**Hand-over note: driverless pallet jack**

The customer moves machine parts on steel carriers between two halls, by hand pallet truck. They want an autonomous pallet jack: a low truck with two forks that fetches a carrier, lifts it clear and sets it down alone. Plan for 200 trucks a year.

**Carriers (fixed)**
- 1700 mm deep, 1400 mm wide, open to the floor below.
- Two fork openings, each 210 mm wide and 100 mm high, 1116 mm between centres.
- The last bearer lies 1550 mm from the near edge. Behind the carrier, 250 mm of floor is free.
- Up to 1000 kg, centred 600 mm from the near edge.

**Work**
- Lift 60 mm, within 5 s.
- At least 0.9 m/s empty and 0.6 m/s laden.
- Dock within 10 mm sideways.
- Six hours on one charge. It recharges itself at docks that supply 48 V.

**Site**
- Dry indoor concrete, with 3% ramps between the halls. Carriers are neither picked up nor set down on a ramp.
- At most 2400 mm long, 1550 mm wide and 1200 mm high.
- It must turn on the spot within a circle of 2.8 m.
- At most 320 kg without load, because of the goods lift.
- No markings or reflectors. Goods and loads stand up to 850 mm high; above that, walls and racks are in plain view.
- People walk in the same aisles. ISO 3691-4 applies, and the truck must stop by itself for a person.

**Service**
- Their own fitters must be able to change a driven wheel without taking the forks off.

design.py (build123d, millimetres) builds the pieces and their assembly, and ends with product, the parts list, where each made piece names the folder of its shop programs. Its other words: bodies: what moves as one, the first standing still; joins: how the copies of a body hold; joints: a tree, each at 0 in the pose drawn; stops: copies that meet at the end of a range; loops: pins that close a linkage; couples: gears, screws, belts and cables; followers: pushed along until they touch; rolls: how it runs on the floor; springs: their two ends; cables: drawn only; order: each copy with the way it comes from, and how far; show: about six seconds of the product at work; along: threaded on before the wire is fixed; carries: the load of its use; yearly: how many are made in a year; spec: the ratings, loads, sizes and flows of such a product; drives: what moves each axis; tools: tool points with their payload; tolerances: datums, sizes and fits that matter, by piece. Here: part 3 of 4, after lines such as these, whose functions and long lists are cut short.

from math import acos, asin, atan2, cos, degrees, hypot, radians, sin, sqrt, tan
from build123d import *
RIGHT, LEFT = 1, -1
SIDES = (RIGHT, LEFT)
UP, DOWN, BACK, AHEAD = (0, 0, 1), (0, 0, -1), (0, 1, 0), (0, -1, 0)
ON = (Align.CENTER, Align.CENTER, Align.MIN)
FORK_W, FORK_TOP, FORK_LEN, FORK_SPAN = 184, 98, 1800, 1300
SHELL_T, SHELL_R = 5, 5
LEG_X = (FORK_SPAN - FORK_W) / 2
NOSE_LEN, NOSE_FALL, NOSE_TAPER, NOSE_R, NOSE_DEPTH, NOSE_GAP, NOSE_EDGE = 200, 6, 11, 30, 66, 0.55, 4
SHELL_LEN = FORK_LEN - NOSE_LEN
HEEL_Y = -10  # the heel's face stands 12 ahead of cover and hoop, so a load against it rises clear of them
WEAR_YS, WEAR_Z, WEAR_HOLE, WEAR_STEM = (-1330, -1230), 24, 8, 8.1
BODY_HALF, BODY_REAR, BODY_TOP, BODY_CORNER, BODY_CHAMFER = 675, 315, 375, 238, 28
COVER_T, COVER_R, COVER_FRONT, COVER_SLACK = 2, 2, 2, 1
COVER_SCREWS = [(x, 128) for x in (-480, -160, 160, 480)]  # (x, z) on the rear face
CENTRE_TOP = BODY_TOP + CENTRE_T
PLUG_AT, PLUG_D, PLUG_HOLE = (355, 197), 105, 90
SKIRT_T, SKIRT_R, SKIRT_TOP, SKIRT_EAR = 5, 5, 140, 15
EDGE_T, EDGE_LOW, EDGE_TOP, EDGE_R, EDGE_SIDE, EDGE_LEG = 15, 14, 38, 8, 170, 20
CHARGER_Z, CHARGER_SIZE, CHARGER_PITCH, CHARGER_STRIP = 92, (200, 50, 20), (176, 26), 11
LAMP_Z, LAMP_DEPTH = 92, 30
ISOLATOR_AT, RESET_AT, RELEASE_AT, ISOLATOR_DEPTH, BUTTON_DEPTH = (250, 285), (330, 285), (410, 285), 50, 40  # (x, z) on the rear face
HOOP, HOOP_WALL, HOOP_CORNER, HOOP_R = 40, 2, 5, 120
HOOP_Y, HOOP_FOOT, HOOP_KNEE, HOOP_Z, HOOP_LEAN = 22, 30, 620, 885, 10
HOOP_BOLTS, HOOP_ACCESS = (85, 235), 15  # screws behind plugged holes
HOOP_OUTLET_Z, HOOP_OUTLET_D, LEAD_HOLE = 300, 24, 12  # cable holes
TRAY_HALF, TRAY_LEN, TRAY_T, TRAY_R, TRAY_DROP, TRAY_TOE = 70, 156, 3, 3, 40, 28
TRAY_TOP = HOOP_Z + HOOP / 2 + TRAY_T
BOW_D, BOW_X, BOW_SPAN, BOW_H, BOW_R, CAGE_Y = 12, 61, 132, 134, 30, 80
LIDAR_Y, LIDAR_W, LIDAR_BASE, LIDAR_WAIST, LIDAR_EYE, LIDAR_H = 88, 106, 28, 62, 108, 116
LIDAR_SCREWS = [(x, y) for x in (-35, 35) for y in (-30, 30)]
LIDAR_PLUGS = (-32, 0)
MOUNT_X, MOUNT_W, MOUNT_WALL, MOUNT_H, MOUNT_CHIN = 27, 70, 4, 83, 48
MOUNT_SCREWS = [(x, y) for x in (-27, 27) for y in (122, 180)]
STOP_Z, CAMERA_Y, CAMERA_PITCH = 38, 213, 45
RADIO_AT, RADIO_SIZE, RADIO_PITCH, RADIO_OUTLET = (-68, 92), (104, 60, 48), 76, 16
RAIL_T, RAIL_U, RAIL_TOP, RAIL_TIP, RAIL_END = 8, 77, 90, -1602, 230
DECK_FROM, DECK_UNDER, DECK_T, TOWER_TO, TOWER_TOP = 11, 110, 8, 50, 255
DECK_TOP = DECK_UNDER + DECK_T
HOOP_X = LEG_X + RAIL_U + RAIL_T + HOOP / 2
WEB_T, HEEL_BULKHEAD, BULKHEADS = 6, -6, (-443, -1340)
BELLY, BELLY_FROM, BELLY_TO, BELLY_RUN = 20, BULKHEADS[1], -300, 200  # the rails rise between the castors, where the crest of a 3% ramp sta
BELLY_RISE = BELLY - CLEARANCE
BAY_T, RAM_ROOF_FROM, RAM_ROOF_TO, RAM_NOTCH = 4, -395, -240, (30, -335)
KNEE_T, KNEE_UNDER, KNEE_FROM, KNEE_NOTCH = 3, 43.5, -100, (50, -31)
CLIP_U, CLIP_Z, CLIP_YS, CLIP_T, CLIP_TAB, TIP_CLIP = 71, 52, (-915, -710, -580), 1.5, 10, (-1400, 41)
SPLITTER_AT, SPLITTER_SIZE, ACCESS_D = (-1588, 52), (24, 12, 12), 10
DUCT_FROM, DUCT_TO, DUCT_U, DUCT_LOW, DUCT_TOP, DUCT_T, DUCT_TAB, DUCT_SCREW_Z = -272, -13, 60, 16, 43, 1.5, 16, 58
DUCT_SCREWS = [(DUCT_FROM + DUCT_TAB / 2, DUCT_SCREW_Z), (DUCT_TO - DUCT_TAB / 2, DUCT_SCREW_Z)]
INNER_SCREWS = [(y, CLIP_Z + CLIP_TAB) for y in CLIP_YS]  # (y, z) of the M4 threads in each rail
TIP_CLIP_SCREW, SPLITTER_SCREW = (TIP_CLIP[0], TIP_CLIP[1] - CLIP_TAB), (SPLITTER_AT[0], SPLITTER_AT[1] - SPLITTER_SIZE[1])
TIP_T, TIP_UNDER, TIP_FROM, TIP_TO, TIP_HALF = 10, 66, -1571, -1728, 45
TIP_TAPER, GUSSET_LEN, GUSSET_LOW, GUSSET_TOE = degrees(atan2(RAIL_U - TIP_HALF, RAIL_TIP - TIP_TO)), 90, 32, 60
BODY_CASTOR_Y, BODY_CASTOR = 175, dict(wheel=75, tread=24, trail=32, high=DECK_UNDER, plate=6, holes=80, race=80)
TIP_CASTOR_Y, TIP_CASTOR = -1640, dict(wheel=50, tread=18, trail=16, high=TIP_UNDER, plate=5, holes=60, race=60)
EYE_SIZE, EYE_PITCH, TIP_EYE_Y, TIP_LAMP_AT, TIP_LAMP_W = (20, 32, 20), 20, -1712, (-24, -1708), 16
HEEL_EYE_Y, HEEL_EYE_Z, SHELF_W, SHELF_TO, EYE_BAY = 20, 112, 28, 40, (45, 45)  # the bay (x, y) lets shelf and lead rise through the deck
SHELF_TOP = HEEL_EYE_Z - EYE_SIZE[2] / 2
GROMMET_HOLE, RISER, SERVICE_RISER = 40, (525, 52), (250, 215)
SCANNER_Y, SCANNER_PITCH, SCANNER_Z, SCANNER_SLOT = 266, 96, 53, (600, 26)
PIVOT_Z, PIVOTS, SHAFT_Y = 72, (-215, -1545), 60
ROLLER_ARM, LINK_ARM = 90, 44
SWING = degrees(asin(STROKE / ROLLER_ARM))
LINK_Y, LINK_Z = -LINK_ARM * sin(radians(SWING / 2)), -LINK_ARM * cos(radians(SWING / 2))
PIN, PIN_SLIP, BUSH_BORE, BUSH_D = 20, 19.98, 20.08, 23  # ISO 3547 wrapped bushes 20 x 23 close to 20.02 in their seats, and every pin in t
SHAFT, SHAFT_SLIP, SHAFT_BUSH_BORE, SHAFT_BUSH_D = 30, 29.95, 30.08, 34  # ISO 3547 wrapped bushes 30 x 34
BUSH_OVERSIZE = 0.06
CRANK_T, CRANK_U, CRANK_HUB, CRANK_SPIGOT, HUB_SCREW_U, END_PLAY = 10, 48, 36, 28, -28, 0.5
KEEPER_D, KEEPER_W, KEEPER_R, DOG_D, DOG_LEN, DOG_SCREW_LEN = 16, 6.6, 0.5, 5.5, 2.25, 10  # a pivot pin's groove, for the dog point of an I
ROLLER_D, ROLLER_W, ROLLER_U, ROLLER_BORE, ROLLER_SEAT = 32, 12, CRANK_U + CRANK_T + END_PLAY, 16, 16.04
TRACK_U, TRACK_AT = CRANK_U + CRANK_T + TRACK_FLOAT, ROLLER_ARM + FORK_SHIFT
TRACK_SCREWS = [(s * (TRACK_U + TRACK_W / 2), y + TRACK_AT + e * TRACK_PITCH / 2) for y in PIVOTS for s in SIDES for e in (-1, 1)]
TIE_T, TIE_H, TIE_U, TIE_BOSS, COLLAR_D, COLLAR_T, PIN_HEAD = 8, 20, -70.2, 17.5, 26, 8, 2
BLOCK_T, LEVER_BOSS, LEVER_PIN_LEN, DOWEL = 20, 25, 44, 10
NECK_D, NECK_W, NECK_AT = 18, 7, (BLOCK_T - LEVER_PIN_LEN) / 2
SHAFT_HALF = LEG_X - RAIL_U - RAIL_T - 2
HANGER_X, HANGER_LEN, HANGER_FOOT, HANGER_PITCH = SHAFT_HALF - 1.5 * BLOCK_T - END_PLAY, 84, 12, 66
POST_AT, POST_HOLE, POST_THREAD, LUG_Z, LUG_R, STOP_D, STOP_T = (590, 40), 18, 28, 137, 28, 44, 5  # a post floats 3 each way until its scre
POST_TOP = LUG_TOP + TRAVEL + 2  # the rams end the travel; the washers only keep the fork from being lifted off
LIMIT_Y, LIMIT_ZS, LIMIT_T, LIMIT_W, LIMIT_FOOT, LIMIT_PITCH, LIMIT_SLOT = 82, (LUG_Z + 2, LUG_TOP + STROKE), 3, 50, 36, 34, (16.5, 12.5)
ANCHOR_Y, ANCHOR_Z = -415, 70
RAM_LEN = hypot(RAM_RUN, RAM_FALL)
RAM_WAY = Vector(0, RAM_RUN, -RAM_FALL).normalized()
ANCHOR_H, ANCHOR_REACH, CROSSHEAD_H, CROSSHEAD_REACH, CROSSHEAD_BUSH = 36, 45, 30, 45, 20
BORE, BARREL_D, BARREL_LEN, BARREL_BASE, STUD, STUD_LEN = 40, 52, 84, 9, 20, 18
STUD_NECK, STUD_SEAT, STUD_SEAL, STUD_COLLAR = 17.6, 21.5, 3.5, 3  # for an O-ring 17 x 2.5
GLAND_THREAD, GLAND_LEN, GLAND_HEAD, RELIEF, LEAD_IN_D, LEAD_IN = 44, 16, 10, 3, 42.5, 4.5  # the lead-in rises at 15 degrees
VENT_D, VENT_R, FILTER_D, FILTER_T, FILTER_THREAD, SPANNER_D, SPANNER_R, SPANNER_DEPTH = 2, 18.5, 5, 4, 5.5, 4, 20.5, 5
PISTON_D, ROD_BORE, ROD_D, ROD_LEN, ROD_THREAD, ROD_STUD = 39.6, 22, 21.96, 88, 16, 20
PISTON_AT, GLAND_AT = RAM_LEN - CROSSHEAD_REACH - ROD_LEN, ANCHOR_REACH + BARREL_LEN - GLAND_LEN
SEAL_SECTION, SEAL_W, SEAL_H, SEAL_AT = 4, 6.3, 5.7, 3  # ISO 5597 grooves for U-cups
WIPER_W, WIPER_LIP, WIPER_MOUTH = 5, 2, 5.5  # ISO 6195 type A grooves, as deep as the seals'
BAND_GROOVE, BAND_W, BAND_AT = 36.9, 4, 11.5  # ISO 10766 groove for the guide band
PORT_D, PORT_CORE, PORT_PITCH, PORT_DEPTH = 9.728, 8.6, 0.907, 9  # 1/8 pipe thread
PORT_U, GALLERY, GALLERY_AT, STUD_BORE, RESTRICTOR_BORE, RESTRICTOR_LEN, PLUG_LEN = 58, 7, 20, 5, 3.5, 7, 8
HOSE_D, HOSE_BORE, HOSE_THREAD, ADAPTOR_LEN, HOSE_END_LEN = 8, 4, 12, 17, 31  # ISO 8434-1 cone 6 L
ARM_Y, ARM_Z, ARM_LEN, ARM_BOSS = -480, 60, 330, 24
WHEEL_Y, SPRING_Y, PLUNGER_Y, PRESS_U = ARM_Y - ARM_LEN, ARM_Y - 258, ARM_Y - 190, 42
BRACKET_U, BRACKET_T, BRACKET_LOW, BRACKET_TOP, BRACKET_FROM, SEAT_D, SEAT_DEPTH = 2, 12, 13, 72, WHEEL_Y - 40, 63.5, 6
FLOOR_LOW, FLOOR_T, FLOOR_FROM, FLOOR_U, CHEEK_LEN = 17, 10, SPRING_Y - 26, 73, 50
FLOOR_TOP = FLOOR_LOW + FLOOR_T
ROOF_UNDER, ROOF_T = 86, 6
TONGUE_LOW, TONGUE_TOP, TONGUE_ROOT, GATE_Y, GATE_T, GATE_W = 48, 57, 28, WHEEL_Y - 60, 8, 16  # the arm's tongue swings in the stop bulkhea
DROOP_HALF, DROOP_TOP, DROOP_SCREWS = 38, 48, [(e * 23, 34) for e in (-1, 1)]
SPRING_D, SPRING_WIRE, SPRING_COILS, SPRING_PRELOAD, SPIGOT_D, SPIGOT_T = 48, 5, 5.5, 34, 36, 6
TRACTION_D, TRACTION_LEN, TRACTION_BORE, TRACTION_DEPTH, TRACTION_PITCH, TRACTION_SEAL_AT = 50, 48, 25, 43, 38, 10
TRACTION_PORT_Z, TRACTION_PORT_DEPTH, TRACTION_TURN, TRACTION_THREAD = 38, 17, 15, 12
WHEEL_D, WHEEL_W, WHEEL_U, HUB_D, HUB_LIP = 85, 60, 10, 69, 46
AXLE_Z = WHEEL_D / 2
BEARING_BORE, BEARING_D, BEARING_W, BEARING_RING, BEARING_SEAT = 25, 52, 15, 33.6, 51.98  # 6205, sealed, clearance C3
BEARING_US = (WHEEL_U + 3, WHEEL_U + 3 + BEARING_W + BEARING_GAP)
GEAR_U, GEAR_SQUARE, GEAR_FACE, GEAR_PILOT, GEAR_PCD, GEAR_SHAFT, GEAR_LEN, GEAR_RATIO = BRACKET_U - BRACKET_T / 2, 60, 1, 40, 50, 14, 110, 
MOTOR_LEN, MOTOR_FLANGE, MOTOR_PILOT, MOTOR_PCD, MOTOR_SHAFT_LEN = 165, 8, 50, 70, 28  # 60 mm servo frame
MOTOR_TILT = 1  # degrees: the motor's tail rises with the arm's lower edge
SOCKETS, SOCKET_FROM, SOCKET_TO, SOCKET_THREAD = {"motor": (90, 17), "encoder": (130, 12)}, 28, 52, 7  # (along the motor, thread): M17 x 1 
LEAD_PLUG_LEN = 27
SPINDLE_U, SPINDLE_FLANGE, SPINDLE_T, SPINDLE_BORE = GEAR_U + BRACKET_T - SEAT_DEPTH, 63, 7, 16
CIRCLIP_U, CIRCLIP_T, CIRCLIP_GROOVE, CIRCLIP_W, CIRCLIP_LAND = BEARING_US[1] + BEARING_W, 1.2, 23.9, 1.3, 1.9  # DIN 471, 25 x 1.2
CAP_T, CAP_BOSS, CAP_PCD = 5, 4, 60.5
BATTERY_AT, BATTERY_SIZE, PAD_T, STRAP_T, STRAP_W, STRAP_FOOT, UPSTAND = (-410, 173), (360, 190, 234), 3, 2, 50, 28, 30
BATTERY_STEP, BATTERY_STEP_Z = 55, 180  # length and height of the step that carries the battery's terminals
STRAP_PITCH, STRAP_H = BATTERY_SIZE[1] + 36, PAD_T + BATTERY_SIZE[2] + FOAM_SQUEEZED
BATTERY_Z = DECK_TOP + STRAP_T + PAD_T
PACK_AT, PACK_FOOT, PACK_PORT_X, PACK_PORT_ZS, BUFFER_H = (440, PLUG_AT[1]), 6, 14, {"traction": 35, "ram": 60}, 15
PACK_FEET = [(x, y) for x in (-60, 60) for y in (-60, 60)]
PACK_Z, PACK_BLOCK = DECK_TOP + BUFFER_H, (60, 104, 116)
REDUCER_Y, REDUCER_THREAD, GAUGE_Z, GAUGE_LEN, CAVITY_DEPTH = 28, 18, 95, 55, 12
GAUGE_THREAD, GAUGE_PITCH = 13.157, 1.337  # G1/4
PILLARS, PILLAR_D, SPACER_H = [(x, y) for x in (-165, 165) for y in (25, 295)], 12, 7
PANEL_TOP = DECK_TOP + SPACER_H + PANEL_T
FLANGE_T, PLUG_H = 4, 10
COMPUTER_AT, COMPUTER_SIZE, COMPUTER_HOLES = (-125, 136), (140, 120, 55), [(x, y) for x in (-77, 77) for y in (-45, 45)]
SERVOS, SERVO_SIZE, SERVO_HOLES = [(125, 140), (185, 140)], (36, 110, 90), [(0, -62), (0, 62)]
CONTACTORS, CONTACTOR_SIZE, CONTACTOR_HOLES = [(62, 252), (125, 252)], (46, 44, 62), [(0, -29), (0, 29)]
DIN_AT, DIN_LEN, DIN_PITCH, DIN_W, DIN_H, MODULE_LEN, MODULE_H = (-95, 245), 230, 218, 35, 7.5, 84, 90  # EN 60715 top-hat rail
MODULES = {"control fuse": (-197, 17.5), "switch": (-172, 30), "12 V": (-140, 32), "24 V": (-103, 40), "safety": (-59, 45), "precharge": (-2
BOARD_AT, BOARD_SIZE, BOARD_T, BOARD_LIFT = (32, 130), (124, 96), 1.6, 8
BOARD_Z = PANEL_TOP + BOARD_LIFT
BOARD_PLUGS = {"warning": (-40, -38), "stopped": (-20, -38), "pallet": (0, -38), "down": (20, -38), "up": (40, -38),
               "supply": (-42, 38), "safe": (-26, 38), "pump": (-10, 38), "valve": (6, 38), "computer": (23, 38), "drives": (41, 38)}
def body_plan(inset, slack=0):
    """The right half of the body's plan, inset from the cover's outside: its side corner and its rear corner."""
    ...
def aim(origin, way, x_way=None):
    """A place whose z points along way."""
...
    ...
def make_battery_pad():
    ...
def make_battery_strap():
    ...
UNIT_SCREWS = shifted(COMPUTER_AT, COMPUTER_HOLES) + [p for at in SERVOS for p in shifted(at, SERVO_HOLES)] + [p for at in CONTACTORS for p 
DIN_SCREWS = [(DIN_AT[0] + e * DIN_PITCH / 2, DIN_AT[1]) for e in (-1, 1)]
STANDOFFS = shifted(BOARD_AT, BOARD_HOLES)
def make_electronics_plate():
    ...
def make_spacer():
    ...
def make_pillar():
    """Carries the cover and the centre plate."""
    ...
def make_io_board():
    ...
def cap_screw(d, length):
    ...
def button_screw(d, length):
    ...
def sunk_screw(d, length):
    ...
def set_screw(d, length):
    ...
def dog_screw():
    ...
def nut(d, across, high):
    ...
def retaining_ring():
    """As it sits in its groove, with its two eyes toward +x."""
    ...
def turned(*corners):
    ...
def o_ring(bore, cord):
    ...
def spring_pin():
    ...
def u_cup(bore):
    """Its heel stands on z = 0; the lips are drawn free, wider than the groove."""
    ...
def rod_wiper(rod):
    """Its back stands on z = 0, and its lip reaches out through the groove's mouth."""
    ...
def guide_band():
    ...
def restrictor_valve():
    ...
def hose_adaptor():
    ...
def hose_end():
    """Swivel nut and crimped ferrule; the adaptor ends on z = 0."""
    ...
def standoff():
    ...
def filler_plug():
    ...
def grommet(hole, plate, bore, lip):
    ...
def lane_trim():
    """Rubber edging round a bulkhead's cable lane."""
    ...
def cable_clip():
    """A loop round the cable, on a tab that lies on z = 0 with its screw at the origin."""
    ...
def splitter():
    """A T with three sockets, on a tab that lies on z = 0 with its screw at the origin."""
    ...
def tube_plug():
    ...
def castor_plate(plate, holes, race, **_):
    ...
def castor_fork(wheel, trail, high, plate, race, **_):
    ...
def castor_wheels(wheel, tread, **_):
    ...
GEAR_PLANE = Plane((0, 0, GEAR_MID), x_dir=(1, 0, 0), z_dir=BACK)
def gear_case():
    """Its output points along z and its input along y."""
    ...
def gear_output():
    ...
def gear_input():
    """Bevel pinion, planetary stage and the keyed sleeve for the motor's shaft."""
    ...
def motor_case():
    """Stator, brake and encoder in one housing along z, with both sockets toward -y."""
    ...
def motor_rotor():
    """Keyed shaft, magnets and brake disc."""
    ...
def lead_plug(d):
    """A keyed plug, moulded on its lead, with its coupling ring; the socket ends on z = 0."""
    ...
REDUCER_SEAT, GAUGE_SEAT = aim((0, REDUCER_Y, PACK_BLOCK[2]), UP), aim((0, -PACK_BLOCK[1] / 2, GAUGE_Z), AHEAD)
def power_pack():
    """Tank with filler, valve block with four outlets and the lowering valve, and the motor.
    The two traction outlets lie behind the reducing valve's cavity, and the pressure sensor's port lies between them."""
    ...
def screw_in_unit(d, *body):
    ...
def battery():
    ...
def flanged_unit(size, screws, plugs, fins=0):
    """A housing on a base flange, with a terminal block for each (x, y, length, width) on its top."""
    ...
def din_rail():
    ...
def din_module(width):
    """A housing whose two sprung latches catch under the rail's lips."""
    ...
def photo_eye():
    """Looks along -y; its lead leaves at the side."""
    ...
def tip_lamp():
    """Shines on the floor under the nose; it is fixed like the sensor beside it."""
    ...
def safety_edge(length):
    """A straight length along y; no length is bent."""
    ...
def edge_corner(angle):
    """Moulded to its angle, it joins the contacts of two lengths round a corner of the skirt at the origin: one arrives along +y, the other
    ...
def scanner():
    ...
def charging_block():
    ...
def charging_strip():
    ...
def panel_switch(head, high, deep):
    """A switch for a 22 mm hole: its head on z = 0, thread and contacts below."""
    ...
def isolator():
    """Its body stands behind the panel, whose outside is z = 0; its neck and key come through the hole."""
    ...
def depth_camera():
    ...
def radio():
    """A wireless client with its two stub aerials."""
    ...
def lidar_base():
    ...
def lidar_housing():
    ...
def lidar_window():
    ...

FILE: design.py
def lidar_plug():
    """An angled M12 plug, its lead pointing down."""
    reach = LIDAR_Y - LIDAR_W / 2 - HOOP_Y
    with BuildPart() as part:
        with Locations(aim((0, reach, 15), AHEAD)):
            add(turned((0, 0), (16, 0), (16, 4), (22, 4), (22, reach + 14, 3), (0, reach + 14)))
        with Locations((0, 0, 1)):
            Cylinder(5, 14, align=ON)
    return part.part


# ---------------------------------------------------------------- places

def on_leg(side, u, y, z):
    return Location((side * (LEG_X + u), y, z))


def turned_round(side, y, z):
    """The middle of a leg, for a piece whose own x points outward."""
    return Location((side * LEG_X, y, z), (0, 0, 0 if side == RIGHT else 180))


def turned_over(side, z):
    """The middle of a leg, for a flat piece whose own x points outward."""
    return Location((side * LEG_X, 0, z), (0, 0 if side == RIGHT else 180, 0))


def outward(side, u, y, z):
    return aim((side * (LEG_X + u), y, z), (side, 0, 0), UP)


def on_outer_rail(side, y, z, out=0, x_way=UP):
    """Its z points from the rail into the leg."""
    return aim((side * (LEG_X + RAIL_U - out), y, z), (-side, 0, 0), x_way)


def on_axle(side, u):
    """Its z points outward along the axle, and its y along the motor."""
    return Location((side * (LEG_X + u), WHEEL_Y, AXLE_Z), (MOTOR_TILT, 0, 0)) * aim((0, 0, 0), (side, 0, 0), (0, 0, -side))


def on_motor(side, along):
    return on_axle(side, GEAR_U) * GEAR_PLANE.offset(along).location


def on_socket(side, name):
    """Its z points out of a motor's socket."""
    return on_motor(side, GEAR_LEN) * aim((0, -SOCKET_TO, SOCKETS[name][0]), AHEAD)


def on_ram(side, along):
    """Its z lies along the ram, and its x points outward."""
    return aim(Vector(side * LEG_X, ANCHOR_Y, ANCHOR_Z) + RAM_WAY * along, RAM_WAY, (side, 0, 0))


def on_traction(side, z=0):
    """On the traction barrel's axis, z above its mouth; the port is turned toward the outer rail."""
    return on_leg(side, PRESS_U, PLUNGER_Y, ROOF_UNDER - TRACTION_LEN + z) * Rot(Z=-side * TRACTION_TURN)


def port(side, name, out=0):
    """Its z points out of the oil port of a ram or of a traction barrel."""
    return on_ram(side, ANCHOR_REACH + out) * Pos(PORT_U, 0, 0) if name == "ram" else on_traction(side, TRACTION_PORT_Z) * aim((0, TRACTION_D / 2 + out, 0), BACK)


def on_shaft(x):
    """Its z lies along the cross shaft, and its -y along the levers."""
    return Location((x, SHAFT_Y, PIVOT_Z), (-SWING / 2, 0, 0)) * aim((0, 0, 0), (1, 0, 0), BACK)


def on_nose(side):
    return Location((side * LEG_X, HEEL_Y - SHELL_LEN - NOSE_GAP, FORK_TOP), (NOSE_FALL, 0, 0))


def on_skirt(point, facing):
    """A point of the skirt's outside, with x along its normal, which lies at this angle."""
    return Location((*point, 0), (0, 0, facing))


def standing(points, z):
    return [Location((x, y, z)) for x, y in points]


def hanging(points, z):
    return [aim((x, y, z), DOWN) for x, y in points]

CRANKS = [(s, y) for s in SIDES for y in PIVOTS]
HUBS = [*[(s, y, PIVOT_Z, UP) for s, y in CRANKS], *[(s, ARM_Y, ARM_Z, DOWN) for s in SIDES]]
HUB_PLACES = [aim((s * LEG_X, y, z), (s, 0, 0), screw_side) for s, y, z, screw_side in HUBS]
RAIL_PINS = [(s, y, z) for s in SIDES for y, z in RAIL_SEATS]
ROLLER_AXES = [aim((s * LEG_X, y + ROLLER_ARM, PIVOT_Z), (e, 0, 0), (0, -e, 0)) for s, y in CRANKS for e in (1, -1)]
TRACKS = [aim((s * LEG_X + e * TRACK_U, y + TRACK_AT, PIVOT_Z), (-e, 0, 0), (0, -e, 0)) for s, y in CRANKS for e in (1, -1)]
GUSSETS = [Location((s * LEG_X + e * RAIL_U, RAIL_TIP, 0), (0, 0, -e * TIP_TAPER)) * Pos(e * WEB_T / 2, 0, 0) for s in SIDES for e in (s, -s)]
SPRINGS = [(s * (LEG_X + PRESS_U), SPRING_Y) for s in SIDES]
SPIGOTS = standing(SPRINGS, FLOOR_TOP) + hanging(SPRINGS, ROOF_UNDER)
PORTS = [(s, name) for name in ("ram", "traction") for s in SIDES]
WEAR_PLUGS = [aim((s * LEG_X + e * (FORK_W / 2 - SHELL_T), y, WEAR_Z), (e, 0, 0)) for e in SIDES for s in SIDES for y in WEAR_YS]
(SIDE_X, SIDE_Y), (REAR_X, REAR_Y) = body_plan(COVER_T, COVER_SLACK)
SLANT = 90 - BODY_CHAMFER
EDGE_REAR, EDGE_SLANT = 2 * (REAR_X - EDGE_LEG), hypot(SIDE_X - REAR_X, REAR_Y - SIDE_Y) - 2 * EDGE_LEG
SIDE_EDGES = [on_skirt((s * SIDE_X, SIDE_Y - EDGE_LEG - EDGE_SIDE / 2), 90 - 90 * s) for s in SIDES]
SLANT_EDGES = [on_skirt((s * (SIDE_X + REAR_X) / 2, (SIDE_Y + REAR_Y) / 2), 90 - BODY_CHAMFER * s) for s in SIDES]
SIDE_CORNERS = [on_skirt((SIDE_X, SIDE_Y), 0), on_skirt((-SIDE_X, SIDE_Y), 180 - SLANT)]
REAR_CORNERS = [on_skirt((REAR_X, REAR_Y), SLANT), on_skirt((-REAR_X, REAR_Y), 90)]
PACK = Location((*PACK_AT, PACK_Z))
MOUNT = Location((MOUNT_X, 0, CENTRE_TOP))
LIDAR = Location((0, LIDAR_Y, TRAY_TOP))
PANEL_NUTS = [MOUNT * aim(STOP_SEAT - STOP_WAY * MOUNT_WALL, -STOP_WAY), rear_face(*ISOLATOR_AT), *[aim((x, BODY_REAR - COVER_T, z), AHEAD) for x, z in (RESET_AT, RELEASE_AT)],
              *[corner_face(s, SKIRT_T) * Rot(X=180) for s in SIDES]]

if __name__ == "__main__":
    shell, nose_plate, nose_band, lug, track = make_fork_shell(), make_nose_plate(), make_nose_band(), make_guide_lug(), make_track_block()
    outer_rail, inner_rail, bulkhead, roof, tip_plate = make_outer_rail(), make_inner_rail(), make_bulkhead(), make_drive_roof(), make_tip_plate()
    crank_plate, crank_hub, roller, tie_bar, lever = make_crank_plate(), make_crank_hub(), make_roller(), make_tie_bar(), make_lever()
    pivot_pin, roller_pin, link_pin, lever_pin = make_pivot_pin(), make_roller_pin(), make_link_pin(), make_lever_pin()
    collar, backing, gusset, duct, stop_bulkhead = make_collar(), make_nose_backing(), make_tip_gusset(), make_lead_duct(), make_stop_bulkhead()
    heel_bulkhead, front_roof, ram_roof, knee, wear_plug = make_heel_bulkhead(), make_front_roof(), make_ram_roof(), make_knee_plate(), make_wear_plug()
    arm_floor, cheek, droop_stop, spigot = make_arm_floor(), make_arm_cheek(), make_droop_stop(), make_spring_spigot()
    traction_barrel, plunger = make_traction_barrel(), make_traction_plunger()
    shaft, hanger, post, stop_washer = make_cross_shaft(), make_shaft_hanger(), make_guide_post(), make_stop_washer()
    anchor, barrel, rod, gland, crosshead = make_anchor_block(), make_ram_barrel(), make_piston_rod(), make_gland(), make_crosshead()
    spindle, hub, tyre, cap, inner_spacer, outer_spacer = make_spindle(), make_wheel_hub(), make_tyre(), make_drive_cap(), make_inner_spacer(), make_outer_spacer()
    spring, bow, spacer, pillar = make_drive_spring(), make_cage_bow(), make_spacer(), make_pillar()
    short_bush, roller_bush, long_bush = (ring(BUSH_BORE, BUSH_D + BUSH_OVERSIZE, length, 0.3) for length in (RAIL_T, CRANK_T, CROSSHEAD_BUSH))
    shaft_bush = ring(SHAFT_BUSH_BORE, SHAFT_BUSH_D + BUSH_OVERSIZE, BLOCK_T, 0.3)
    inner_ring, outer_ring = ring(BEARING_BORE, BEARING_RING, BEARING_W, 0.3), ring(BEARING_RING + 0.1, BEARING_D, BEARING_W, 0.3)
    case, output, sun, motor, rotor = gear_case(), gear_output(), gear_input(), motor_case(), motor_rotor()
    body_castor = [make(**BODY_CASTOR) for make in (castor_plate, castor_fork, castor_wheels)]
    tip_castor = [make(**TIP_CASTOR) for make in (castor_plate, castor_fork, castor_wheels)]
    m3x6, m3x8, m3x25, m4x6, m4x8, m4x10 = (cap_screw(*size) for size in ((3, 6), (3, 8), (3, 25), (4, 6), (4, 8), (4, 10)))
    m5x10, m5x16, m5x30 = (cap_screw(5, length) for length in (10, 16, 30))
    m6x10, m6x12, m8x10, m8x16, m8x20, m12x30 = (cap_screw(*size) for size in ((6, 10), (6, 12), (8, 10), (8, 16), (8, 20), (12, 30)))
    track_screw, spindle_screw, barrel_screw, cap_fixing = (sunk_screw(*size) for size in ((6, 16), (5, 25), (5, 16), (4, 12)))
    cover_screw, plate_screw = button_screw(5, 8), button_screw(5, 10)
    tapping_screw = turned((0, -13), (3.9, -13, 1), (3.9, 0), (7.5, 0), (7.5, 2.8, 1), (0, 2.8))
    dog, grub_6, circlip, dowel = dog_screw(), set_screw(6, 8), retaining_ring(), spring_pin()
    seal, wiper, plunger_seal, plunger_wiper = u_cup(BORE - 2 * SEAL_SECTION), rod_wiper(ROD_BORE), u_cup(TRACTION_BORE), rod_wiper(TRACTION_BORE)
    band, stud_seal, restrictor, adaptor, fitting, pipe_plug = guide_band(), o_ring(17, 2.5), restrictor_valve(), hose_adaptor(), hose_end(), set_screw(PORT_D, PLUG_LEN)
    vent_filter = set_screw(FILTER_D, FILTER_T)
    eye, lamp, tee, contact, plug = photo_eye(), tip_lamp(), splitter(), charging_strip(), lidar_plug()
    button, corner_lamp = panel_switch(24, 10, BUTTON_DEPTH), panel_switch(28, 12, LAMP_DEPTH)
    limit_switch, limit_nut, panel_nut = turned((0, 0), (12, 0, 0.5), (12, 35), (7, 35), (7, 40), (0, 40)), nut(12, 18, 6), ring(22, 29, 5)
    buffer = turned((0, -6), (6, -6), (6, 0), (20, 0), (20, BUFFER_H), (6, BUFFER_H), (6, BUFFER_H - 8), (0, BUFFER_H - 8))
    deck_grommet, lead_grommet, trim, clip = grommet(GROMMET_HOLE, DECK_T, 32, 2), grommet(LEAD_HOLE, TRAY_T + HOOP_WALL, 6, 1), lane_trim(), cable_clip()
    hole_plug = turned((0, 1), (HOOP_ACCESS + 3, 1, 0.5), (HOOP_ACCESS + 3, 0), (HOOP_ACCESS + 0.08, 0), (HOOP_ACCESS + 0.08, -6, 1), (HOOP_ACCESS - 3, -6), (HOOP_ACCESS - 3, 0), (0, 0))
    servo = flanged_unit(SERVO_SIZE, SERVO_HOLES, [(0, y, 24, 18) for y in (-42, -14, 14, 42)])
    contactor = flanged_unit(CONTACTOR_SIZE, CONTACTOR_HOLES, [(-12, 8, 14, 20), (12, 8, 14, 20), (0, -15, 16, 8)])
    board_post, foot_plug = standoff(), tube_plug()
    motor_plug, encoder_plug = (lead_plug(d) for along, d in SOCKETS.values())
    reducer = screw_in_unit(REDUCER_THREAD, (20, 10), (20, 42, 1), (8, 42), (8, 52), (0, 52))
    gauge = screw_in_unit(GAUGE_THREAD, (21, 10), (21, GAUGE_LEN - 12, 1), (12, GAUGE_LEN - 12), (12, GAUGE_LEN), (0, GAUGE_LEN))
    side_edge, slant_edge, side_corner, rear_corner = safety_edge(EDGE_SIDE), safety_edge(EDGE_SLANT), edge_corner(SLANT), edge_corner(BODY_CHAMFER)
    assembly = Compound(children=[
        *[on_leg(s, 0, 0, 0) * shell for s in SIDES],  # Fork shell
        *[on_nose(s) * nose_plate for s in SIDES],  # Nose plate
        *[on_nose(s) * nose_band for s in SIDES],  # Nose band
        *[on_nose(s) * backing for s in SIDES],  # Nose backing
        *[place * wear_plug for place in WEAR_PLUGS],  # Wear plug
        Location((0, HEEL_Y, 0)) * make_heel_plate(),  # Heel plate-1
        Location((0, 0, SHELF_TOP)) * make_eye_shelf(),  # Eye shelf-1
        *[place * lug for place in standing(POSTS, LUG_Z)],  # Guide lug
        *[place * shaft_bush for place in standing(POSTS, LUG_Z)],  # Guide bush
        *[place * track for place in TRACKS],  # Track block
        *[Location((s * LEG_X + u, y, FORK_TOP)) * track_screw for s in SIDES for u, y in TRACK_SCREWS],  # Track screw
        Location((0, 0, DECK_UNDER)) * make_deck(),  # Deck-1
        *[on_leg(s, RAIL_U + RAIL_T / 2, 0, 0) * outer_rail for s in SIDES],  # Outer rail
        *[on_leg(s, -RAIL_U - RAIL_T / 2, 0, 0) * inner_rail for s in SIDES],  # Inner rail
        *[turned_round(s, y, 0) * bulkhead for s in SIDES for y in BULKHEADS],  # Bulkhead
        *[turned_round(s, HEEL_BULKHEAD, 0) * heel_bulkhead for s in SIDES],  # Heel bulkhead
        *[turned_round(s, GATE_Y, 0) * stop_bulkhead for s in SIDES],  # Stop bulkhead
        *[on_leg(s, 0, 0, ROOF_UNDER) * roof for s in SIDES],  # Drive roof
        *[on_leg(s, 0, 0, RAIL_TOP - BAY_T) * front_roof for s in SIDES],  # Front roof
        *[on_leg(s, 0, 0, RAIL_TOP - BAY_T) * ram_roof for s in SIDES],  # Ram roof
        *[on_leg(s, 0, 0, KNEE_UNDER) * knee for s in SIDES],  # Knee plate
        *[turned_over(s, TIP_UNDER + TIP_T / 2) * tip_plate for s in SIDES],  # Tip plate
        *[place * gusset for place in GUSSETS],  # Tip gusset
        Location((0, DECK_FROM, 0)) * make_front_wall(),  # Front wall-1
        Location() * make_skirt(),  # Skirt-1
        *[outward(s, u, y, z) * short_bush for s, y, z in RAIL_PINS for u in (RAIL_U, -RAIL_U - RAIL_T)],  # Rail bush
        *[on_leg(s, 0, BODY_CASTOR_Y, DECK_UNDER) * body_castor[0] for s in SIDES],  # Body castor plate
        *[on_leg(s, 0, BODY_CASTOR_Y, DECK_UNDER) * body_castor[1] for s in SIDES],  # Body castor fork
        *[outward(s, 0, BODY_CASTOR_Y + BODY_CASTOR["trail"], BODY_CASTOR["wheel"] / 2) * body_castor[2] for s in SIDES],  # Body castor wheels
        *[on_leg(s, 0, TIP_CASTOR_Y, TIP_UNDER) * tip_castor[0] for s in SIDES],  # Tip castor plate
        *[on_leg(s, 0, TIP_CASTOR_Y, TIP_UNDER) * tip_castor[1] for s in SIDES],  # Tip castor fork
        *[outward(s, 0, TIP_CASTOR_Y + TIP_CASTOR["trail"], TIP_CASTOR["wheel"] / 2) * tip_castor[2] for s in SIDES],  # Tip castor wheels
        *[place * m6x12 for place in hanging(CASTOR_SCREWS, DECK_UNDER - BODY_CASTOR["plate"])],  # Castor screw
        *[place * m6x12 for s in SIDES for place in hanging(shifted((s * LEG_X, TIP_CASTOR_Y), square(TIP_CASTOR["holes"])), TIP_UNDER - TIP_CASTOR["plate"])],  # Castor screw
        *[Location((s * LEG_X + e * (CRANK_U + CRANK_T / 2), y, PIVOT_Z)) * crank_plate for s, y in CRANKS for e in (1, -1)],  # Crank plate
        *[place * crank_hub for place in HUB_PLACES],  # Crank hub
        *[outward(s, 0, y + ROLLER_ARM, PIVOT_Z) * roller_pin for s, y in CRANKS],  # Roller pin
        *[outward(s, 0, y + LINK_Y, PIVOT_Z + LINK_Z) * link_pin for s, y in CRANKS],  # Link pin
        *[outward(s, -CRANK_U - CRANK_T - COLLAR_T, y + LINK_Y, PIVOT_Z + LINK_Z) * collar for s, y in CRANKS],  # Collar
        *[aim((s * (LEG_X + CRANK_U + CRANK_T / 2), y + LINK_Y - PIN_SLIP / 2 - 8, PIVOT_Z + LINK_Z), AHEAD) * grub_6 for s, y in CRANKS],  # Link set screw
        *[place * Pos(Z=ROLLER_U) * roller for place in ROLLER_AXES],  # Roller
        *[place * Pos(Z=CRANK_U) * roller_bush for place in ROLLER_AXES],  # Roller bush
        *[outward(s, 0, y, z) * pivot_pin for s, y, z in RAIL_PINS],  # Pivot pin
        *[place * aim((KEEPER_D / 2 + DOG_SCREW_LEN, 0, HUB_SCREW_U), (1, 0, 0)) * dog for place in HUB_PLACES],  # Pivot set screw
        *[on_ram(s, 0) * aim((HUB_SCREW_U, -s * (KEEPER_D / 2 + DOG_SCREW_LEN), 0), (0, -s, 0)) * dog for s in SIDES],  # Pivot set screw
        *[on_leg(s, TIE_U, LINK_Y, PIVOT_Z + LINK_Z) * tie_bar for s in SIDES],  # Tie bar
        *[outward(s, TIE_U - TIE_T / 2, y + LINK_Y, PIVOT_Z + LINK_Z) * short_bush for s in SIDES for y in (*PIVOTS, SHAFT_Y)],  # Tie bush
        on_shaft(0) * shaft,  # Cross shaft-1
        *[on_shaft(s * (SHAFT_HALF - BLOCK_T / 2)) * lever for s in SIDES],  # Lever
        *[on_shaft(s * (SHAFT_HALF - BLOCK_T / 2)) * aim((-LEVER_BOSS, 0, 0), (1, 0, 0)) * dowel for s in SIDES],  # Lever dowel
        *[on_shaft(s * (SHAFT_HALF - BLOCK_T + LEVER_PIN_LEN / 2)) * Location((0, -LINK_ARM, 0), (0, 90 - 90 * s, 0)) * lever_pin for s in SIDES],  # Lever pin
        *[on_shaft(s * (SHAFT_HALF - BLOCK_T / 2)) * aim((NECK_D / 2 + 8, -LINK_ARM, 0), (1, 0, 0)) * grub_6 for s in SIDES],  # Lever set screw
        *[aim((s * HANGER_X, SHAFT_Y, PIVOT_Z), (1, 0, 0), BACK) * hanger for s in SIDES],  # Shaft hanger
        *[aim((s * HANGER_X - BLOCK_T / 2, SHAFT_Y, PIVOT_Z), (1, 0, 0)) * shaft_bush for s in SIDES],  # Hanger bush
        *[place * m8x20 for place in hanging(HANGER_SCREWS, DECK_UNDER - HANGER_FOOT)],  # Hanger screw
        *[place * post for place in standing(POSTS, DECK_TOP)],  # Guide post
        *[place * stop_washer for place in hanging(POSTS, DECK_UNDER) + standing(POSTS, POST_TOP)],  # Stop washer
        *[place * m12x30 for place in hanging(POSTS, DECK_UNDER - STOP_T) + standing(POSTS, POST_TOP + STOP_T)],  # Post screw
        *[on_ram(s, 0) * anchor for s in SIDES],  # Anchor block
        *[on_ram(s, GALLERY_AT) * aim((RAIL_U - 2 * END_PLAY, 0, 0), (1, 0, 0)) * pipe_plug for s in SIDES],  # Gallery plug
        *[on_ram(s, ANCHOR_REACH) * barrel for s in SIDES],  # Ram barrel
        *[on_ram(s, ANCHOR_REACH - STUD_COLLAR - STUD_SEAL / 2) * stud_seal for s in SIDES],  # Stud seal
        *[on_ram(s, ANCHOR_REACH - STUD_LEN) * Rot(X=180) * restrictor for s in SIDES],  # Restrictor valve
        *[port(s, name) * adaptor for s, name in PORTS],  # Hose adaptor
        *[port(s, name, ADAPTOR_LEN) * fitting for s, name in PORTS],  # Hose end
        *[on_ram(s, GLAND_AT) * gland for s in SIDES],  # Gland
        *[on_ram(s, GLAND_AT + GLAND_LEN + GLAND_HEAD) * Pos(Y=VENT_R) * vent_filter for s in SIDES],  # Vent filter
        *[on_ram(s, GLAND_AT + GLAND_LEN + GLAND_HEAD - WIPER_LIP - WIPER_W) * wiper for s in SIDES],  # Rod wiper
        *[on_ram(s, PISTON_AT) * rod for s in SIDES],  # Piston rod
        *[on_ram(s, PISTON_AT + SEAL_AT + SEAL_W) * Rot(X=180) * seal for s in SIDES],  # Piston seal
        *[on_ram(s, PISTON_AT + BAND_AT) * band for s in SIDES],  # Guide band
        *[on_ram(s, RAM_LEN) * crosshead for s in SIDES],  # Crosshead
        *[on_ram(s, RAM_LEN) * aim((e * (CRANK_U - END_PLAY), 0, 0), (-e, 0, 0)) * long_bush for s in SIDES for e in (1, -1)],  # Crosshead bush
        on_leg(RIGHT, BRACKET_U, 0, 0) * make_drive_bracket(),  # Drive bracket-1
        on_leg(LEFT, BRACKET_U, 0, 0) * make_left_drive_bracket(),  # Left drive bracket-1
        *[turned_over(s, FLOOR_LOW + FLOOR_T / 2) * arm_floor for s in SIDES],  # Arm floor
        *[on_leg(s, CRANK_U + BRACKET_T / 2, 0, 0) * cheek for s in SIDES],  # Arm cheek
        *[on_leg(s, BRACKET_U, GATE_Y - GATE_T / 2, 0) * droop_stop for s in SIDES],  # Droop stop
        *[aim((s * (LEG_X + BRACKET_U + u), GATE_Y - 1.5 * GATE_T, z), AHEAD) * m8x16 for s in SIDES for u, z in DROOP_SCREWS],  # Droop screw
        *[on_axle(s, GEAR_U) * case for s in SIDES],  # Gear case
        *[on_axle(s, GEAR_U) * output for s in SIDES],  # Gear output
        *[on_motor(s, 0) * sun for s in SIDES],  # Gear input
        *[on_motor(s, GEAR_LEN) * motor for s in SIDES],  # Motor
        *[on_motor(s, GEAR_LEN) * rotor for s in SIDES],  # Motor rotor
        *[on_motor(s, GEAR_LEN + MOTOR_FLANGE) * Location(p) * m5x16 for s in SIDES for p in around(MOTOR_PCD)],  # Motor screw
        *[on_socket(s, "motor") * motor_plug for s in SIDES],  # Motor plug
        *[on_socket(s, "encoder") * encoder_plug for s in SIDES],  # Encoder plug
        *[on_axle(s, SPINDLE_U) * spindle for s in SIDES],  # Spindle
        *[on_axle(s, SPINDLE_U + SPINDLE_T) * Location(p) * spindle_screw for s in SIDES for p in around(GEAR_PCD)],  # Spindle screw
        *[on_axle(s, u) * inner_ring for s in SIDES for u in BEARING_US],  # Bearing inner ring
        *[on_axle(s, u) * outer_ring for s in SIDES for u in BEARING_US],  # Bearing outer ring
        *[on_axle(s, BEARING_US[0] + BEARING_W) * inner_spacer for s in SIDES],  # Inner spacer
        *[on_axle(s, BEARING_US[0] + BEARING_W) * outer_spacer for s in SIDES],  # Outer spacer
        *[on_axle(s, CIRCLIP_U) * circlip for s in SIDES],  # Retaining ring
        *[on_axle(s, WHEEL_U) * hub for s in SIDES],  # Wheel hub
        *[on_axle(s, WHEEL_U) * tyre for s in SIDES],  # Tyre
        *[on_axle(s, WHEEL_U + WHEEL_W) * cap for s in SIDES],  # Drive cap
        *[on_axle(s, WHEEL_U + WHEEL_W + CAP_T) * Location(p) * cap_fixing for s in SIDES for p in around(CAP_PCD)],  # Cap screw
        *[place * spigot for place in SPIGOTS],  # Spring spigot
        *[place * Pos(Z=SPIGOT_T) * m6x12 for place in SPIGOTS],  # Spigot screw
        *[place * spring for place in standing(SPRINGS, FLOOR_TOP)],  # Drive spring
        *[on_traction(s) * traction_barrel for s in SIDES],  # Traction barrel
        *[on_leg(s, u, y, ROOF_UNDER + ROOF_T) * barrel_screw for s in SIDES for u, y in BARREL_SCREWS],  # Barrel screw
        *[on_traction(s, TRACTION_SEAL_AT) * plunger_seal for s in SIDES],  # Plunger seal
        *[on_traction(s, WIPER_LIP + WIPER_W) * Rot(X=180) * plunger_wiper for s in SIDES],  # Plunger wiper
        *[on_leg(s, PRESS_U, PLUNGER_Y, FLOOR_TOP) * plunger for s in SIDES],  # Traction plunger
        *[Location((s * LEG_X, TIP_EYE_Y, TIP_UNDER - EYE_SIZE[2] / 2), (0, 90 - 90 * s, 0)) * eye for s in SIDES],  # Photo eye
        Location((0, HEEL_EYE_Y, HEEL_EYE_Z)) * eye,  # Photo eye-3
        *[on_leg(s, *TIP_LAMP_AT, TIP_UNDER) * lamp for s in SIDES],  # Tip lamp
        *[place * m3x25 for place in hanging([(s * (LEG_X + u), y) for s in SIDES for u, y in TIP_SCREWS], TIP_UNDER - EYE_SIZE[2])],  # Eye screw
        *[place * m3x25 for place in standing(HEEL_EYE_SCREWS, SHELF_TOP + EYE_SIZE[2])],  # Eye screw

        Location((POST_AT[0], LIMIT_Y, DECK_TOP)) * make_limit_bracket(),  # Limit bracket-1
        *[aim((POST_AT[0], POST_AT[1] + LUG_R + 2, z), BACK) * limit_switch for z in LIMIT_ZS],  # Limit switch
        *[aim((POST_AT[0], y, z), BACK, (1, 0, 0)) * limit_nut for z in LIMIT_ZS for y in (LIMIT_Y - 6, LIMIT_Y + LIMIT_T)],  # Limit nut
        *[place * m5x10 for place in standing(LIMIT_SCREWS, DECK_TOP + LIMIT_T)],  # Bracket screw
        Location((0, SCANNER_Y, DECK_UNDER)) * scanner(),  # Floor scanner-1
        *[place * m5x10 for place in hanging(SCANNER_SCREWS, DECK_UNDER - FLANGE_T)],  # Scanner screw
        rear_face(0, CHARGER_Z, COVER_T) * charging_block(),  # Charging block-1
        *[rear_face(0, CHARGER_Z, COVER_T) * Location((0, e * CHARGER_STRIP, CHARGER_SIZE[2] - 3)) * contact for e in (-1, 1)],  # Charging strip
        *[rear_face(*at, COVER_T - CHARGER_SIZE[2] / 2) * m5x16 for at in CHARGER_SCREWS],  # Charger screw
        on_skirt((0, REAR_Y), 90) * safety_edge(EDGE_REAR),  # Safety edge-1
        *[place * slant_edge for place in SLANT_EDGES],  # Slant edge
        *[place * side_edge for place in SIDE_EDGES],  # Side edge
        *[place * rear_corner for place in REAR_CORNERS],  # Rear edge corner
        *[place * side_corner for place in SIDE_CORNERS],  # Side edge corner
        *[corner_face(s) * corner_lamp for s in SIDES],  # Corner lamp
        *[place * deck_grommet for place in standing(GROMMETS, DECK_UNDER)],  # Grommet
        *[turned_round(s, y, BELLY_RISE) * trim for s in SIDES for y in BULKHEADS],  # Lane trim
        *[turned_round(s, HEEL_BULKHEAD, 0) * trim for s in SIDES],  # Lane trim
        *[outward(s, -RAIL_U, y, z) * clip for s in SIDES for y, z in INNER_SCREWS],  # Cable clip
        *[on_outer_rail(s, *TIP_CLIP_SCREW, x_way=DOWN) * clip for s in SIDES],  # Cable clip
        *[on_outer_rail(s, *SPLITTER_SCREW) * tee for s in SIDES],  # Tip splitter
        *[turned_round(s, (DUCT_FROM + DUCT_TO) / 2, 0) * duct for s in SIDES],  # Lead duct
        *[outward(s, CLIP_T - RAIL_U, y, z) * m4x8 for s in SIDES for y, z in INNER_SCREWS],  # Clip screw
        *[on_outer_rail(s, y, z, CLIP_T) * m4x8 for s in SIDES for y, z in (TIP_CLIP_SCREW, SPLITTER_SCREW)],  # Clip screw
        *[on_outer_rail(s, y, z, DUCT_T) * m4x8 for s in SIDES for y, z in DUCT_SCREWS],  # Duct screw
        *[place * buffer for place in standing(shifted(PACK_AT, PACK_FEET), DECK_TOP)],  # Rubber mount
        PACK * power_pack(),  # Power pack-1
        PACK * REDUCER_SEAT * reducer,  # Reducing valve-1
        PACK * GAUGE_SEAT * gauge,  # Pressure sensor-1
        *[place * m6x12 for place in standing(shifted(PACK_AT, PACK_FEET), PACK_Z + PACK_FOOT)],  # Pack screw
        Location((*BATTERY_AT, DECK_TOP)) * make_battery_tray(),  # Battery tray-1
        Location((*BATTERY_AT, DECK_TOP + STRAP_T)) * make_battery_pad(),  # Battery pad-1
        Location((*BATTERY_AT, BATTERY_Z)) * battery(),  # Battery-1
        Location((*BATTERY_AT, DECK_TOP + STRAP_T)) * make_battery_strap(),  # Battery strap-1
        Location((*BATTERY_AT, DECK_TOP + STRAP_T + STRAP_H)) * make_strap_pad(),  # Strap pad-1
        *[place * m6x10 for place in standing(STRAP_SCREWS, DECK_TOP + 2 * STRAP_T)],  # Strap screw
        *[place * spacer for place in standing(PILLARS, DECK_TOP)],  # Spacer
        Location((0, 0, PANEL_TOP)) * make_electronics_plate(),  # Electronics plate-1
        *[place * pillar for place in standing(PILLARS, PANEL_TOP)],  # Pillar
        *[place * m5x30 for place in hanging(PILLARS, DECK_UNDER)],  # Pillar screw
        Location((*COMPUTER_AT, PANEL_TOP)) * flanged_unit(COMPUTER_SIZE, COMPUTER_HOLES, [(0, e * 48, 120, 16) for e in (-1, 1)], 12),  # Computer-1
        *[place * servo for place in standing(SERVOS, PANEL_TOP)],  # Servo drive
        *[place * contactor for place in standing(CONTACTORS, PANEL_TOP)],  # Contactor
        Location((*DIN_AT, PANEL_TOP)) * din_rail(),  # Top-hat rail-1
        *[place * m4x10 for place in standing(UNIT_SCREWS, PANEL_TOP + FLANGE_T)],  # Unit screw
        *[place * m4x6 for place in standing(DIN_SCREWS, PANEL_TOP + 1)],  # Rail screw
        Location((MODULES["switch"][0], DIN_AT[1], PANEL_TOP)) * din_module(MODULES["switch"][1]),  # Ethernet switch-1
        Location((MODULES["12 V"][0], DIN_AT[1], PANEL_TOP)) * din_module(MODULES["12 V"][1]),  # Converter 12 V-1
        Location((MODULES["24 V"][0], DIN_AT[1], PANEL_TOP)) * din_module(MODULES["24 V"][1]),  # Converter 24 V-1
        Location((MODULES["safety"][0], DIN_AT[1], PANEL_TOP)) * din_module(MODULES["safety"][1]),  # Safety controller-1
        Location((MODULES["precharge"][0], DIN_AT[1], PANEL_TOP)) * din_module(MODULES["precharge"][1]),  # Precharge relay-1
        Location((MODULES["fuse"][0], DIN_AT[1], PANEL_TOP)) * din_module(MODULES["fuse"][1]),  # Fuse holder-1
        Location((MODULES["control fuse"][0], DIN_AT[1], PANEL_TOP)) * din_module(MODULES["control fuse"][1]),  # Control fuse-1
        *[place * board_post for place in standing(STANDOFFS, PANEL_TOP)],  # Standoff
        Location((*BOARD_AT, BOARD_Z)) * make_io_board(),  # IO board-1
        *[place * m3x6 for place in standing(STANDOFFS, BOARD_Z + BOARD_T)],  # Board screw
        Location() * make_cover_top(),  # Cover top-1
        Location() * make_cover_wall(),  # Cover wall-1
        *[rear_face(*at) * cover_screw for at in COVER_SCREWS],  # Cover screw
        Location((*PLUG_AT, BODY_TOP)) * filler_plug(),  # Filler plug-1
        rear_face(*ISOLATOR_AT) * isolator(),  # Isolator-1
        rear_face(*RESET_AT) * button,  # Reset button-1
        rear_face(*RELEASE_AT) * button,  # Release button-1
        Location((0, 0, BODY_TOP)) * make_centre_plate(),  # Centre plate-1
        *[place * plate_screw for place in standing(PILLARS, CENTRE_TOP)],  # Plate screw
        MOUNT * make_sensor_mount(),  # Sensor mount-1
        *[place * tapping_screw for place in hanging(shifted((MOUNT_X, 0), MOUNT_SCREWS), BODY_TOP)],  # Mount screw
        MOUNT * aim(STOP_SEAT, STOP_WAY) * panel_switch(40, 22, 32),  # Stop button-1
        *[place * panel_nut for place in PANEL_NUTS],  # Panel nut
        MOUNT * Location((0, CAMERA_Y, MOUNT_CHIN + MOUNT_WALL)) * depth_camera(),  # Depth camera-1
        *[MOUNT * place * m3x8 for place in hanging([(e * CAMERA_PITCH / 2, CAMERA_Y) for e in (-1, 1)], MOUNT_CHIN)],  # Camera screw
        Location((*RADIO_AT, CENTRE_TOP)) * radio(),  # Wireless module-1
        *[place * m4x8 for place in hanging(RADIO_SCREWS, BODY_TOP)],  # Radio screw
        Location((0, HOOP_Y, 0)) * make_hoop(),  # Hoop-1
        *[Location((s * HOOP_X, HOOP_Y, HOOP_FOOT)) * foot_plug for s in SIDES],  # Tube plug
        *[outward(s, RAIL_U + RAIL_T + HOOP_WALL, HOOP_Y, z) * m8x10 for s in SIDES for z in HOOP_BOLTS],  # Hoop screw
        *[outward(s, RAIL_U + RAIL_T + HOOP, HOOP_Y, z) * hole_plug for s in SIDES for z in HOOP_BOLTS],  # Hole plug
        aim((HOOP / 2 - HOOP_WALL - HOOP_X, HOOP_Y, HOOP_OUTLET_Z), (1, 0, 0)) * grommet(HOOP_OUTLET_D, HOOP_WALL, 19, 1.5),  # Hoop grommet-1
        *[Location((x, HOOP_Y, TRAY_TOP - TRAY_T - HOOP_WALL)) * lead_grommet for x in LIDAR_PLUGS],  # Lead grommet
        Location((0, 0, TRAY_TOP)) * make_lidar_tray(),  # Lidar tray-1
        *[Location((s * BOW_X, CAGE_Y, TRAY_TOP)) * bow for s in SIDES],  # Cage bow
        Location((0, CAGE_Y, TRAY_TOP + BOW_H)) * make_cage_plate(),  # Cage plate-1
        LIDAR * lidar_base(),  # Lidar base-1
        LIDAR * lidar_housing(),  # Lidar housing-1
        LIDAR * lidar_window(),  # Lidar window-1
        *[Location((x, HOOP_Y, TRAY_TOP)) * plug for x in LIDAR_PLUGS],  # Lidar plug
        *[place * m5x10 for place in hanging(shifted((0, LIDAR_Y), LIDAR_SCREWS), TRAY_TOP - TRAY_T)],  # Lidar screw
    ])


# ---------------------------------------------------------------- cables

def lead(d, *corners, finish="black rubber", first="chassis", bends=0):
    """A cable through corners (x, y, z) or (x, y, z, radius), bent at three diameters; its start and so many of its bends move with the body named first."""
    points = [Vector(c[:3]) for c in corners]
    ways = [(b - a).normalized() for a, b in zip(points, points[1:])]
    through = [(points[0], ways[0])]
    for corner, point, before, after in zip(corners[1:], points[1:], ways, ways[1:]):
        back = (corner[3] if len(corner) > 3 else 3.2 * d) * tan(radians(before.get_angle(after) / 2))
        through += [(point - before * back, before), (point + after * back, after)]
    through.append((points[-1], ways[-1]))
    return {"d": d, "finish": finish, "through": [[first if k <= 2 * bends else "chassis", list(p), list(w)] for k, (p, w) in enumerate(through)]}


def down_to(end, z):
    return [(end[0], end[1], z), end]


def arch(d, start, end, z, finish="black rubber", by=()):
    """A lead from one upright terminal to another, by way of corners (x, y)."""
    return lead(d, start, *[(p[0], p[1], z) for p in (start, *by)], *down_to(end, z), finish=finish)


def board_plug(name):
    return (*shifted(BOARD_AT, [BOARD_PLUGS[name]])[0], BOARD_Z + BOARD_T)


def module(name, y, x=0):
    return MODULES[name][0] + x, DIN_AT[1] + y, PANEL_TOP + MODULE_H + PLUG_H


def safety_plug(x, y):
    """A terminal of the safety controller, counted from the middle of its top."""
    return module("safety", 9 * y, 9 * x)


def servo_plug(k, name, x=0):
    return SERVOS[k][0] + x, SERVOS[k][1] + {"motor": -42, "encoder": -14, "control": 14, "supply": 42}[name], PANEL_TOP + SERVO_SIZE[2] + PLUG_H


def contactor_plug(k, name):
    return (*shifted(CONTACTORS[k], [{"in": (-12, 8), "out": (12, 8), "coil": (0, -15)}[name]])[0], PANEL_TOP + CONTACTOR_SIZE[2] + PLUG_H)


def computer_plug(x, e):
    return COMPUTER_AT[0] + x, COMPUTER_AT[1] + e * 48, PANEL_TOP + COMPUTER_SIZE[2] + PLUG_H


def battery_plug(y, out=0):
    return BATTERY_AT[0] + BATTERY_SIZE[0] / 2 - 10 + out, BATTERY_AT[1] + y, BATTERY_Z + BATTERY_STEP_Z + 9


def pack_plug(y):
    return PACK_AT[0] + 130, PACK_AT[1] + y, PACK_Z + 122


def switch_plug(at, deep, x=0, z=0, out=0):
    return at[0] + x, BODY_REAR - deep - out, at[1] + z


LANES = {"motor": (72.5, 22), "encoder": (65, 22), "traction": (72.5, 30.5), "tip": (64.5, 29), "ram": (66.5, 36.5)}  # (u, z) in the duct and the heel bulkhead's lane


def leg_leads(side, name):
    """Motor, encoder, tip lead and both hoses of one leg: along the outer rail, through the duct, up through the deck, and to the middle.
    The tip's lead passes the wheel in clips on the inner rail, and crosses behind the motor."""
    at = lambda u, y, z: (side * (LEG_X + u), y, z)
    lane = lambda what, y, lift=0: at(LANES[what][0], y, LANES[what][1] + lift)
    belly = lambda what, y: [lane(what, y, BELLY_RISE), lane(what, ANCHOR_Y + 15, BELLY_RISE), lane(what, BELLY_TO - 30)]
    rise = lambda what, dx, dy, high, lift=0: [lane(what, RISER[1] + dy, lift), *[(side * (RISER[0] + dx), RISER[1] + dy, z) for z in (LANES[what][1] + lift, high)]]
    over = lambda end, dy, z, short=0: [(end[0] + side * short, RISER[1] + dy, z), *down_to(end, z)]
    k, (tee_y, tee_z), (tee_len, _, tee_high), (lamp_u, lamp_y) = int(side == RIGHT), SPLITTER_AT, SPLITTER_SIZE, TIP_LAMP_AT
    eye_z, cross_y, cross_z = TIP_UNDER - EYE_SIZE[2] / 2, ARM_Y - 42, ROOF_UNDER - 4

    def from_motor(what):
        start = (on_socket(side, what) * Pos(Z=LEAD_PLUG_LEN)).position
        return [tuple(start), at(LANES[what][0], start.Y, start.Z), *belly(what, start.Y + 45)]

    def hose(what, dx, first, lift, *way):
        outlet = (PACK_AT[0] + side * PACK_PORT_X, PACK_AT[1] - 66, PACK_Z + PACK_PORT_ZS[what])
        start = [tuple(port(side, what, ADAPTOR_LEN + HOSE_END_LEN + out).position) for out in (0, 12)]
        return lead(HOSE_D, *start, *way, *rise(what, dx, 8, outlet[2], lift), (outlet[0], RISER[1] + 8, outlet[2]), outlet, first=first)

    return [
        lead(8, *from_motor("motor"), *rise("motor", 0, -1, 262), *over(servo_plug(k, "motor"), -1, 262, 35), finish="orange rubber", first=f"{name} carrier", bends=1),
        lead(6, *from_motor("encoder"), *rise("encoder", -4, -9, 274), *over(servo_plug(k, "encoder"), -9, 274), finish="green rubber", first=f"{name} carrier", bends=1),
        lead(4, at(15, TIP_EYE_Y, eye_z), at(38, TIP_EYE_Y, eye_z), at(CLIP_U - 1, tee_y - tee_len / 2, tee_z)),
        lead(4, at(lamp_u - TIP_LAMP_W / 2, lamp_y, eye_z), at(-46, lamp_y, eye_z), at(-62, tee_y, eye_z), at(RAIL_U - tee_high, tee_y, tee_z)),
        lead(4, at(CLIP_U, tee_y + tee_len / 2, tee_z), at(CLIP_U, tee_y + 28, tee_z), at(CLIP_U, tee_y + 63, TIP_CLIP[1]), at(CLIP_U, CLIP_YS[0] - 75, TIP_CLIP[1]),
             at(-CLIP_U, CLIP_YS[0] - 25, CLIP_Z), at(-CLIP_U, cross_y - 30, CLIP_Z), at(-CLIP_U, cross_y, cross_z), at(LANES["tip"][0], cross_y, cross_z),
             *belly("tip", cross_y + 6), *rise("tip", 3, -9, 284), *over(safety_plug(2 * side, -2), -9, 284), finish="yellow rubber"),
        hose("traction", -4.5, "chassis", 0, lane("traction", ARM_Y - 85, 40), *belly("traction", ARM_Y - 25)),
        hose("ram", 4.5, f"{name} barrel", 2, lane("ram", DUCT_FROM - 8), lane("ram", HEEL_BULKHEAD + 6), lane("ram", HEEL_BULKHEAD + 26, 2)),
    ]


def lidar_lead(x, dy, end):
    y, z = HOOP_Y + dy, HOOP_OUTLET_Z
    return lead(5, (x, HOOP_Y, TRAY_TOP + 1), (x, HOOP_Y, HOOP_Z), (x - 60, y, HOOP_Z), (-HOOP_SHOULDER, y, HOOP_Z, HOOP_R), (-HOOP_X, y, HOOP_KNEE, HOOP_R), (-HOOP_X, y, z),
                (-POST_AT[0], y, z), (-RISER[0], y + 26, z), (end[0], y + 26, z), *down_to(end, z))


def service_lead(d, dx, dy, high, end, *start, finish="black rubber"):
    """From under the deck up through the service riser to an upright terminal."""
    x, y = SERVICE_RISER[0] + dx, SERVICE_RISER[1] + dy
    return lead(d, *start, (x, y, start[-1][2]), (x, y, high), *down_to(end, high), finish=finish)


def lamp_lead(side, dx, dy, high, end):
    back, turn = (tuple(corner_face(side, LAMP_DEPTH + out).position) for out in (0, 11))
    way = [(side * 460, RAIL_END + 8, LAMP_Z)] + [(-100, SERVICE_RISER[1] + dy, LAMP_Z)] * (side == LEFT)
    return service_lead(4, dx, dy, high, end, back, turn, *way)


def button_lead(at, y, z, end):
    return lead(4, switch_plug(at, BUTTON_DEPTH), (at[0], y, at[1]), (at[0] - 60, y, z), *down_to(end, z))


RED, YELLOW, BLUE = "red rubber", "yellow rubber", "blue rubber"
STOP_BACK = Vector(MOUNT_X, 0, CENTRE_TOP) + STOP_SEAT - STOP_WAY * 32
CAMERA_BACK = (MOUNT_X + 10, CAMERA_Y - 13, CENTRE_TOP + MOUNT_CHIN + 15)
LIMIT_BACK, CHARGER_LEAD = POST_AT[1] + LUG_R + 42, (SERVICE_RISER[0] + 2, SERVICE_RISER[1] + 9)
GAUGE_BACK = tuple((PACK * GAUGE_SEAT * Pos(Z=GAUGE_LEN)).position)
GAUGE_TURN, EYE_RISER = GAUGE_BACK[1] - 18, 32
LIFT_INPUTS = {"pallet": safety_plug(-2, 0), "down": safety_plug(-2, 1), "up": safety_plug(-1, 1)}
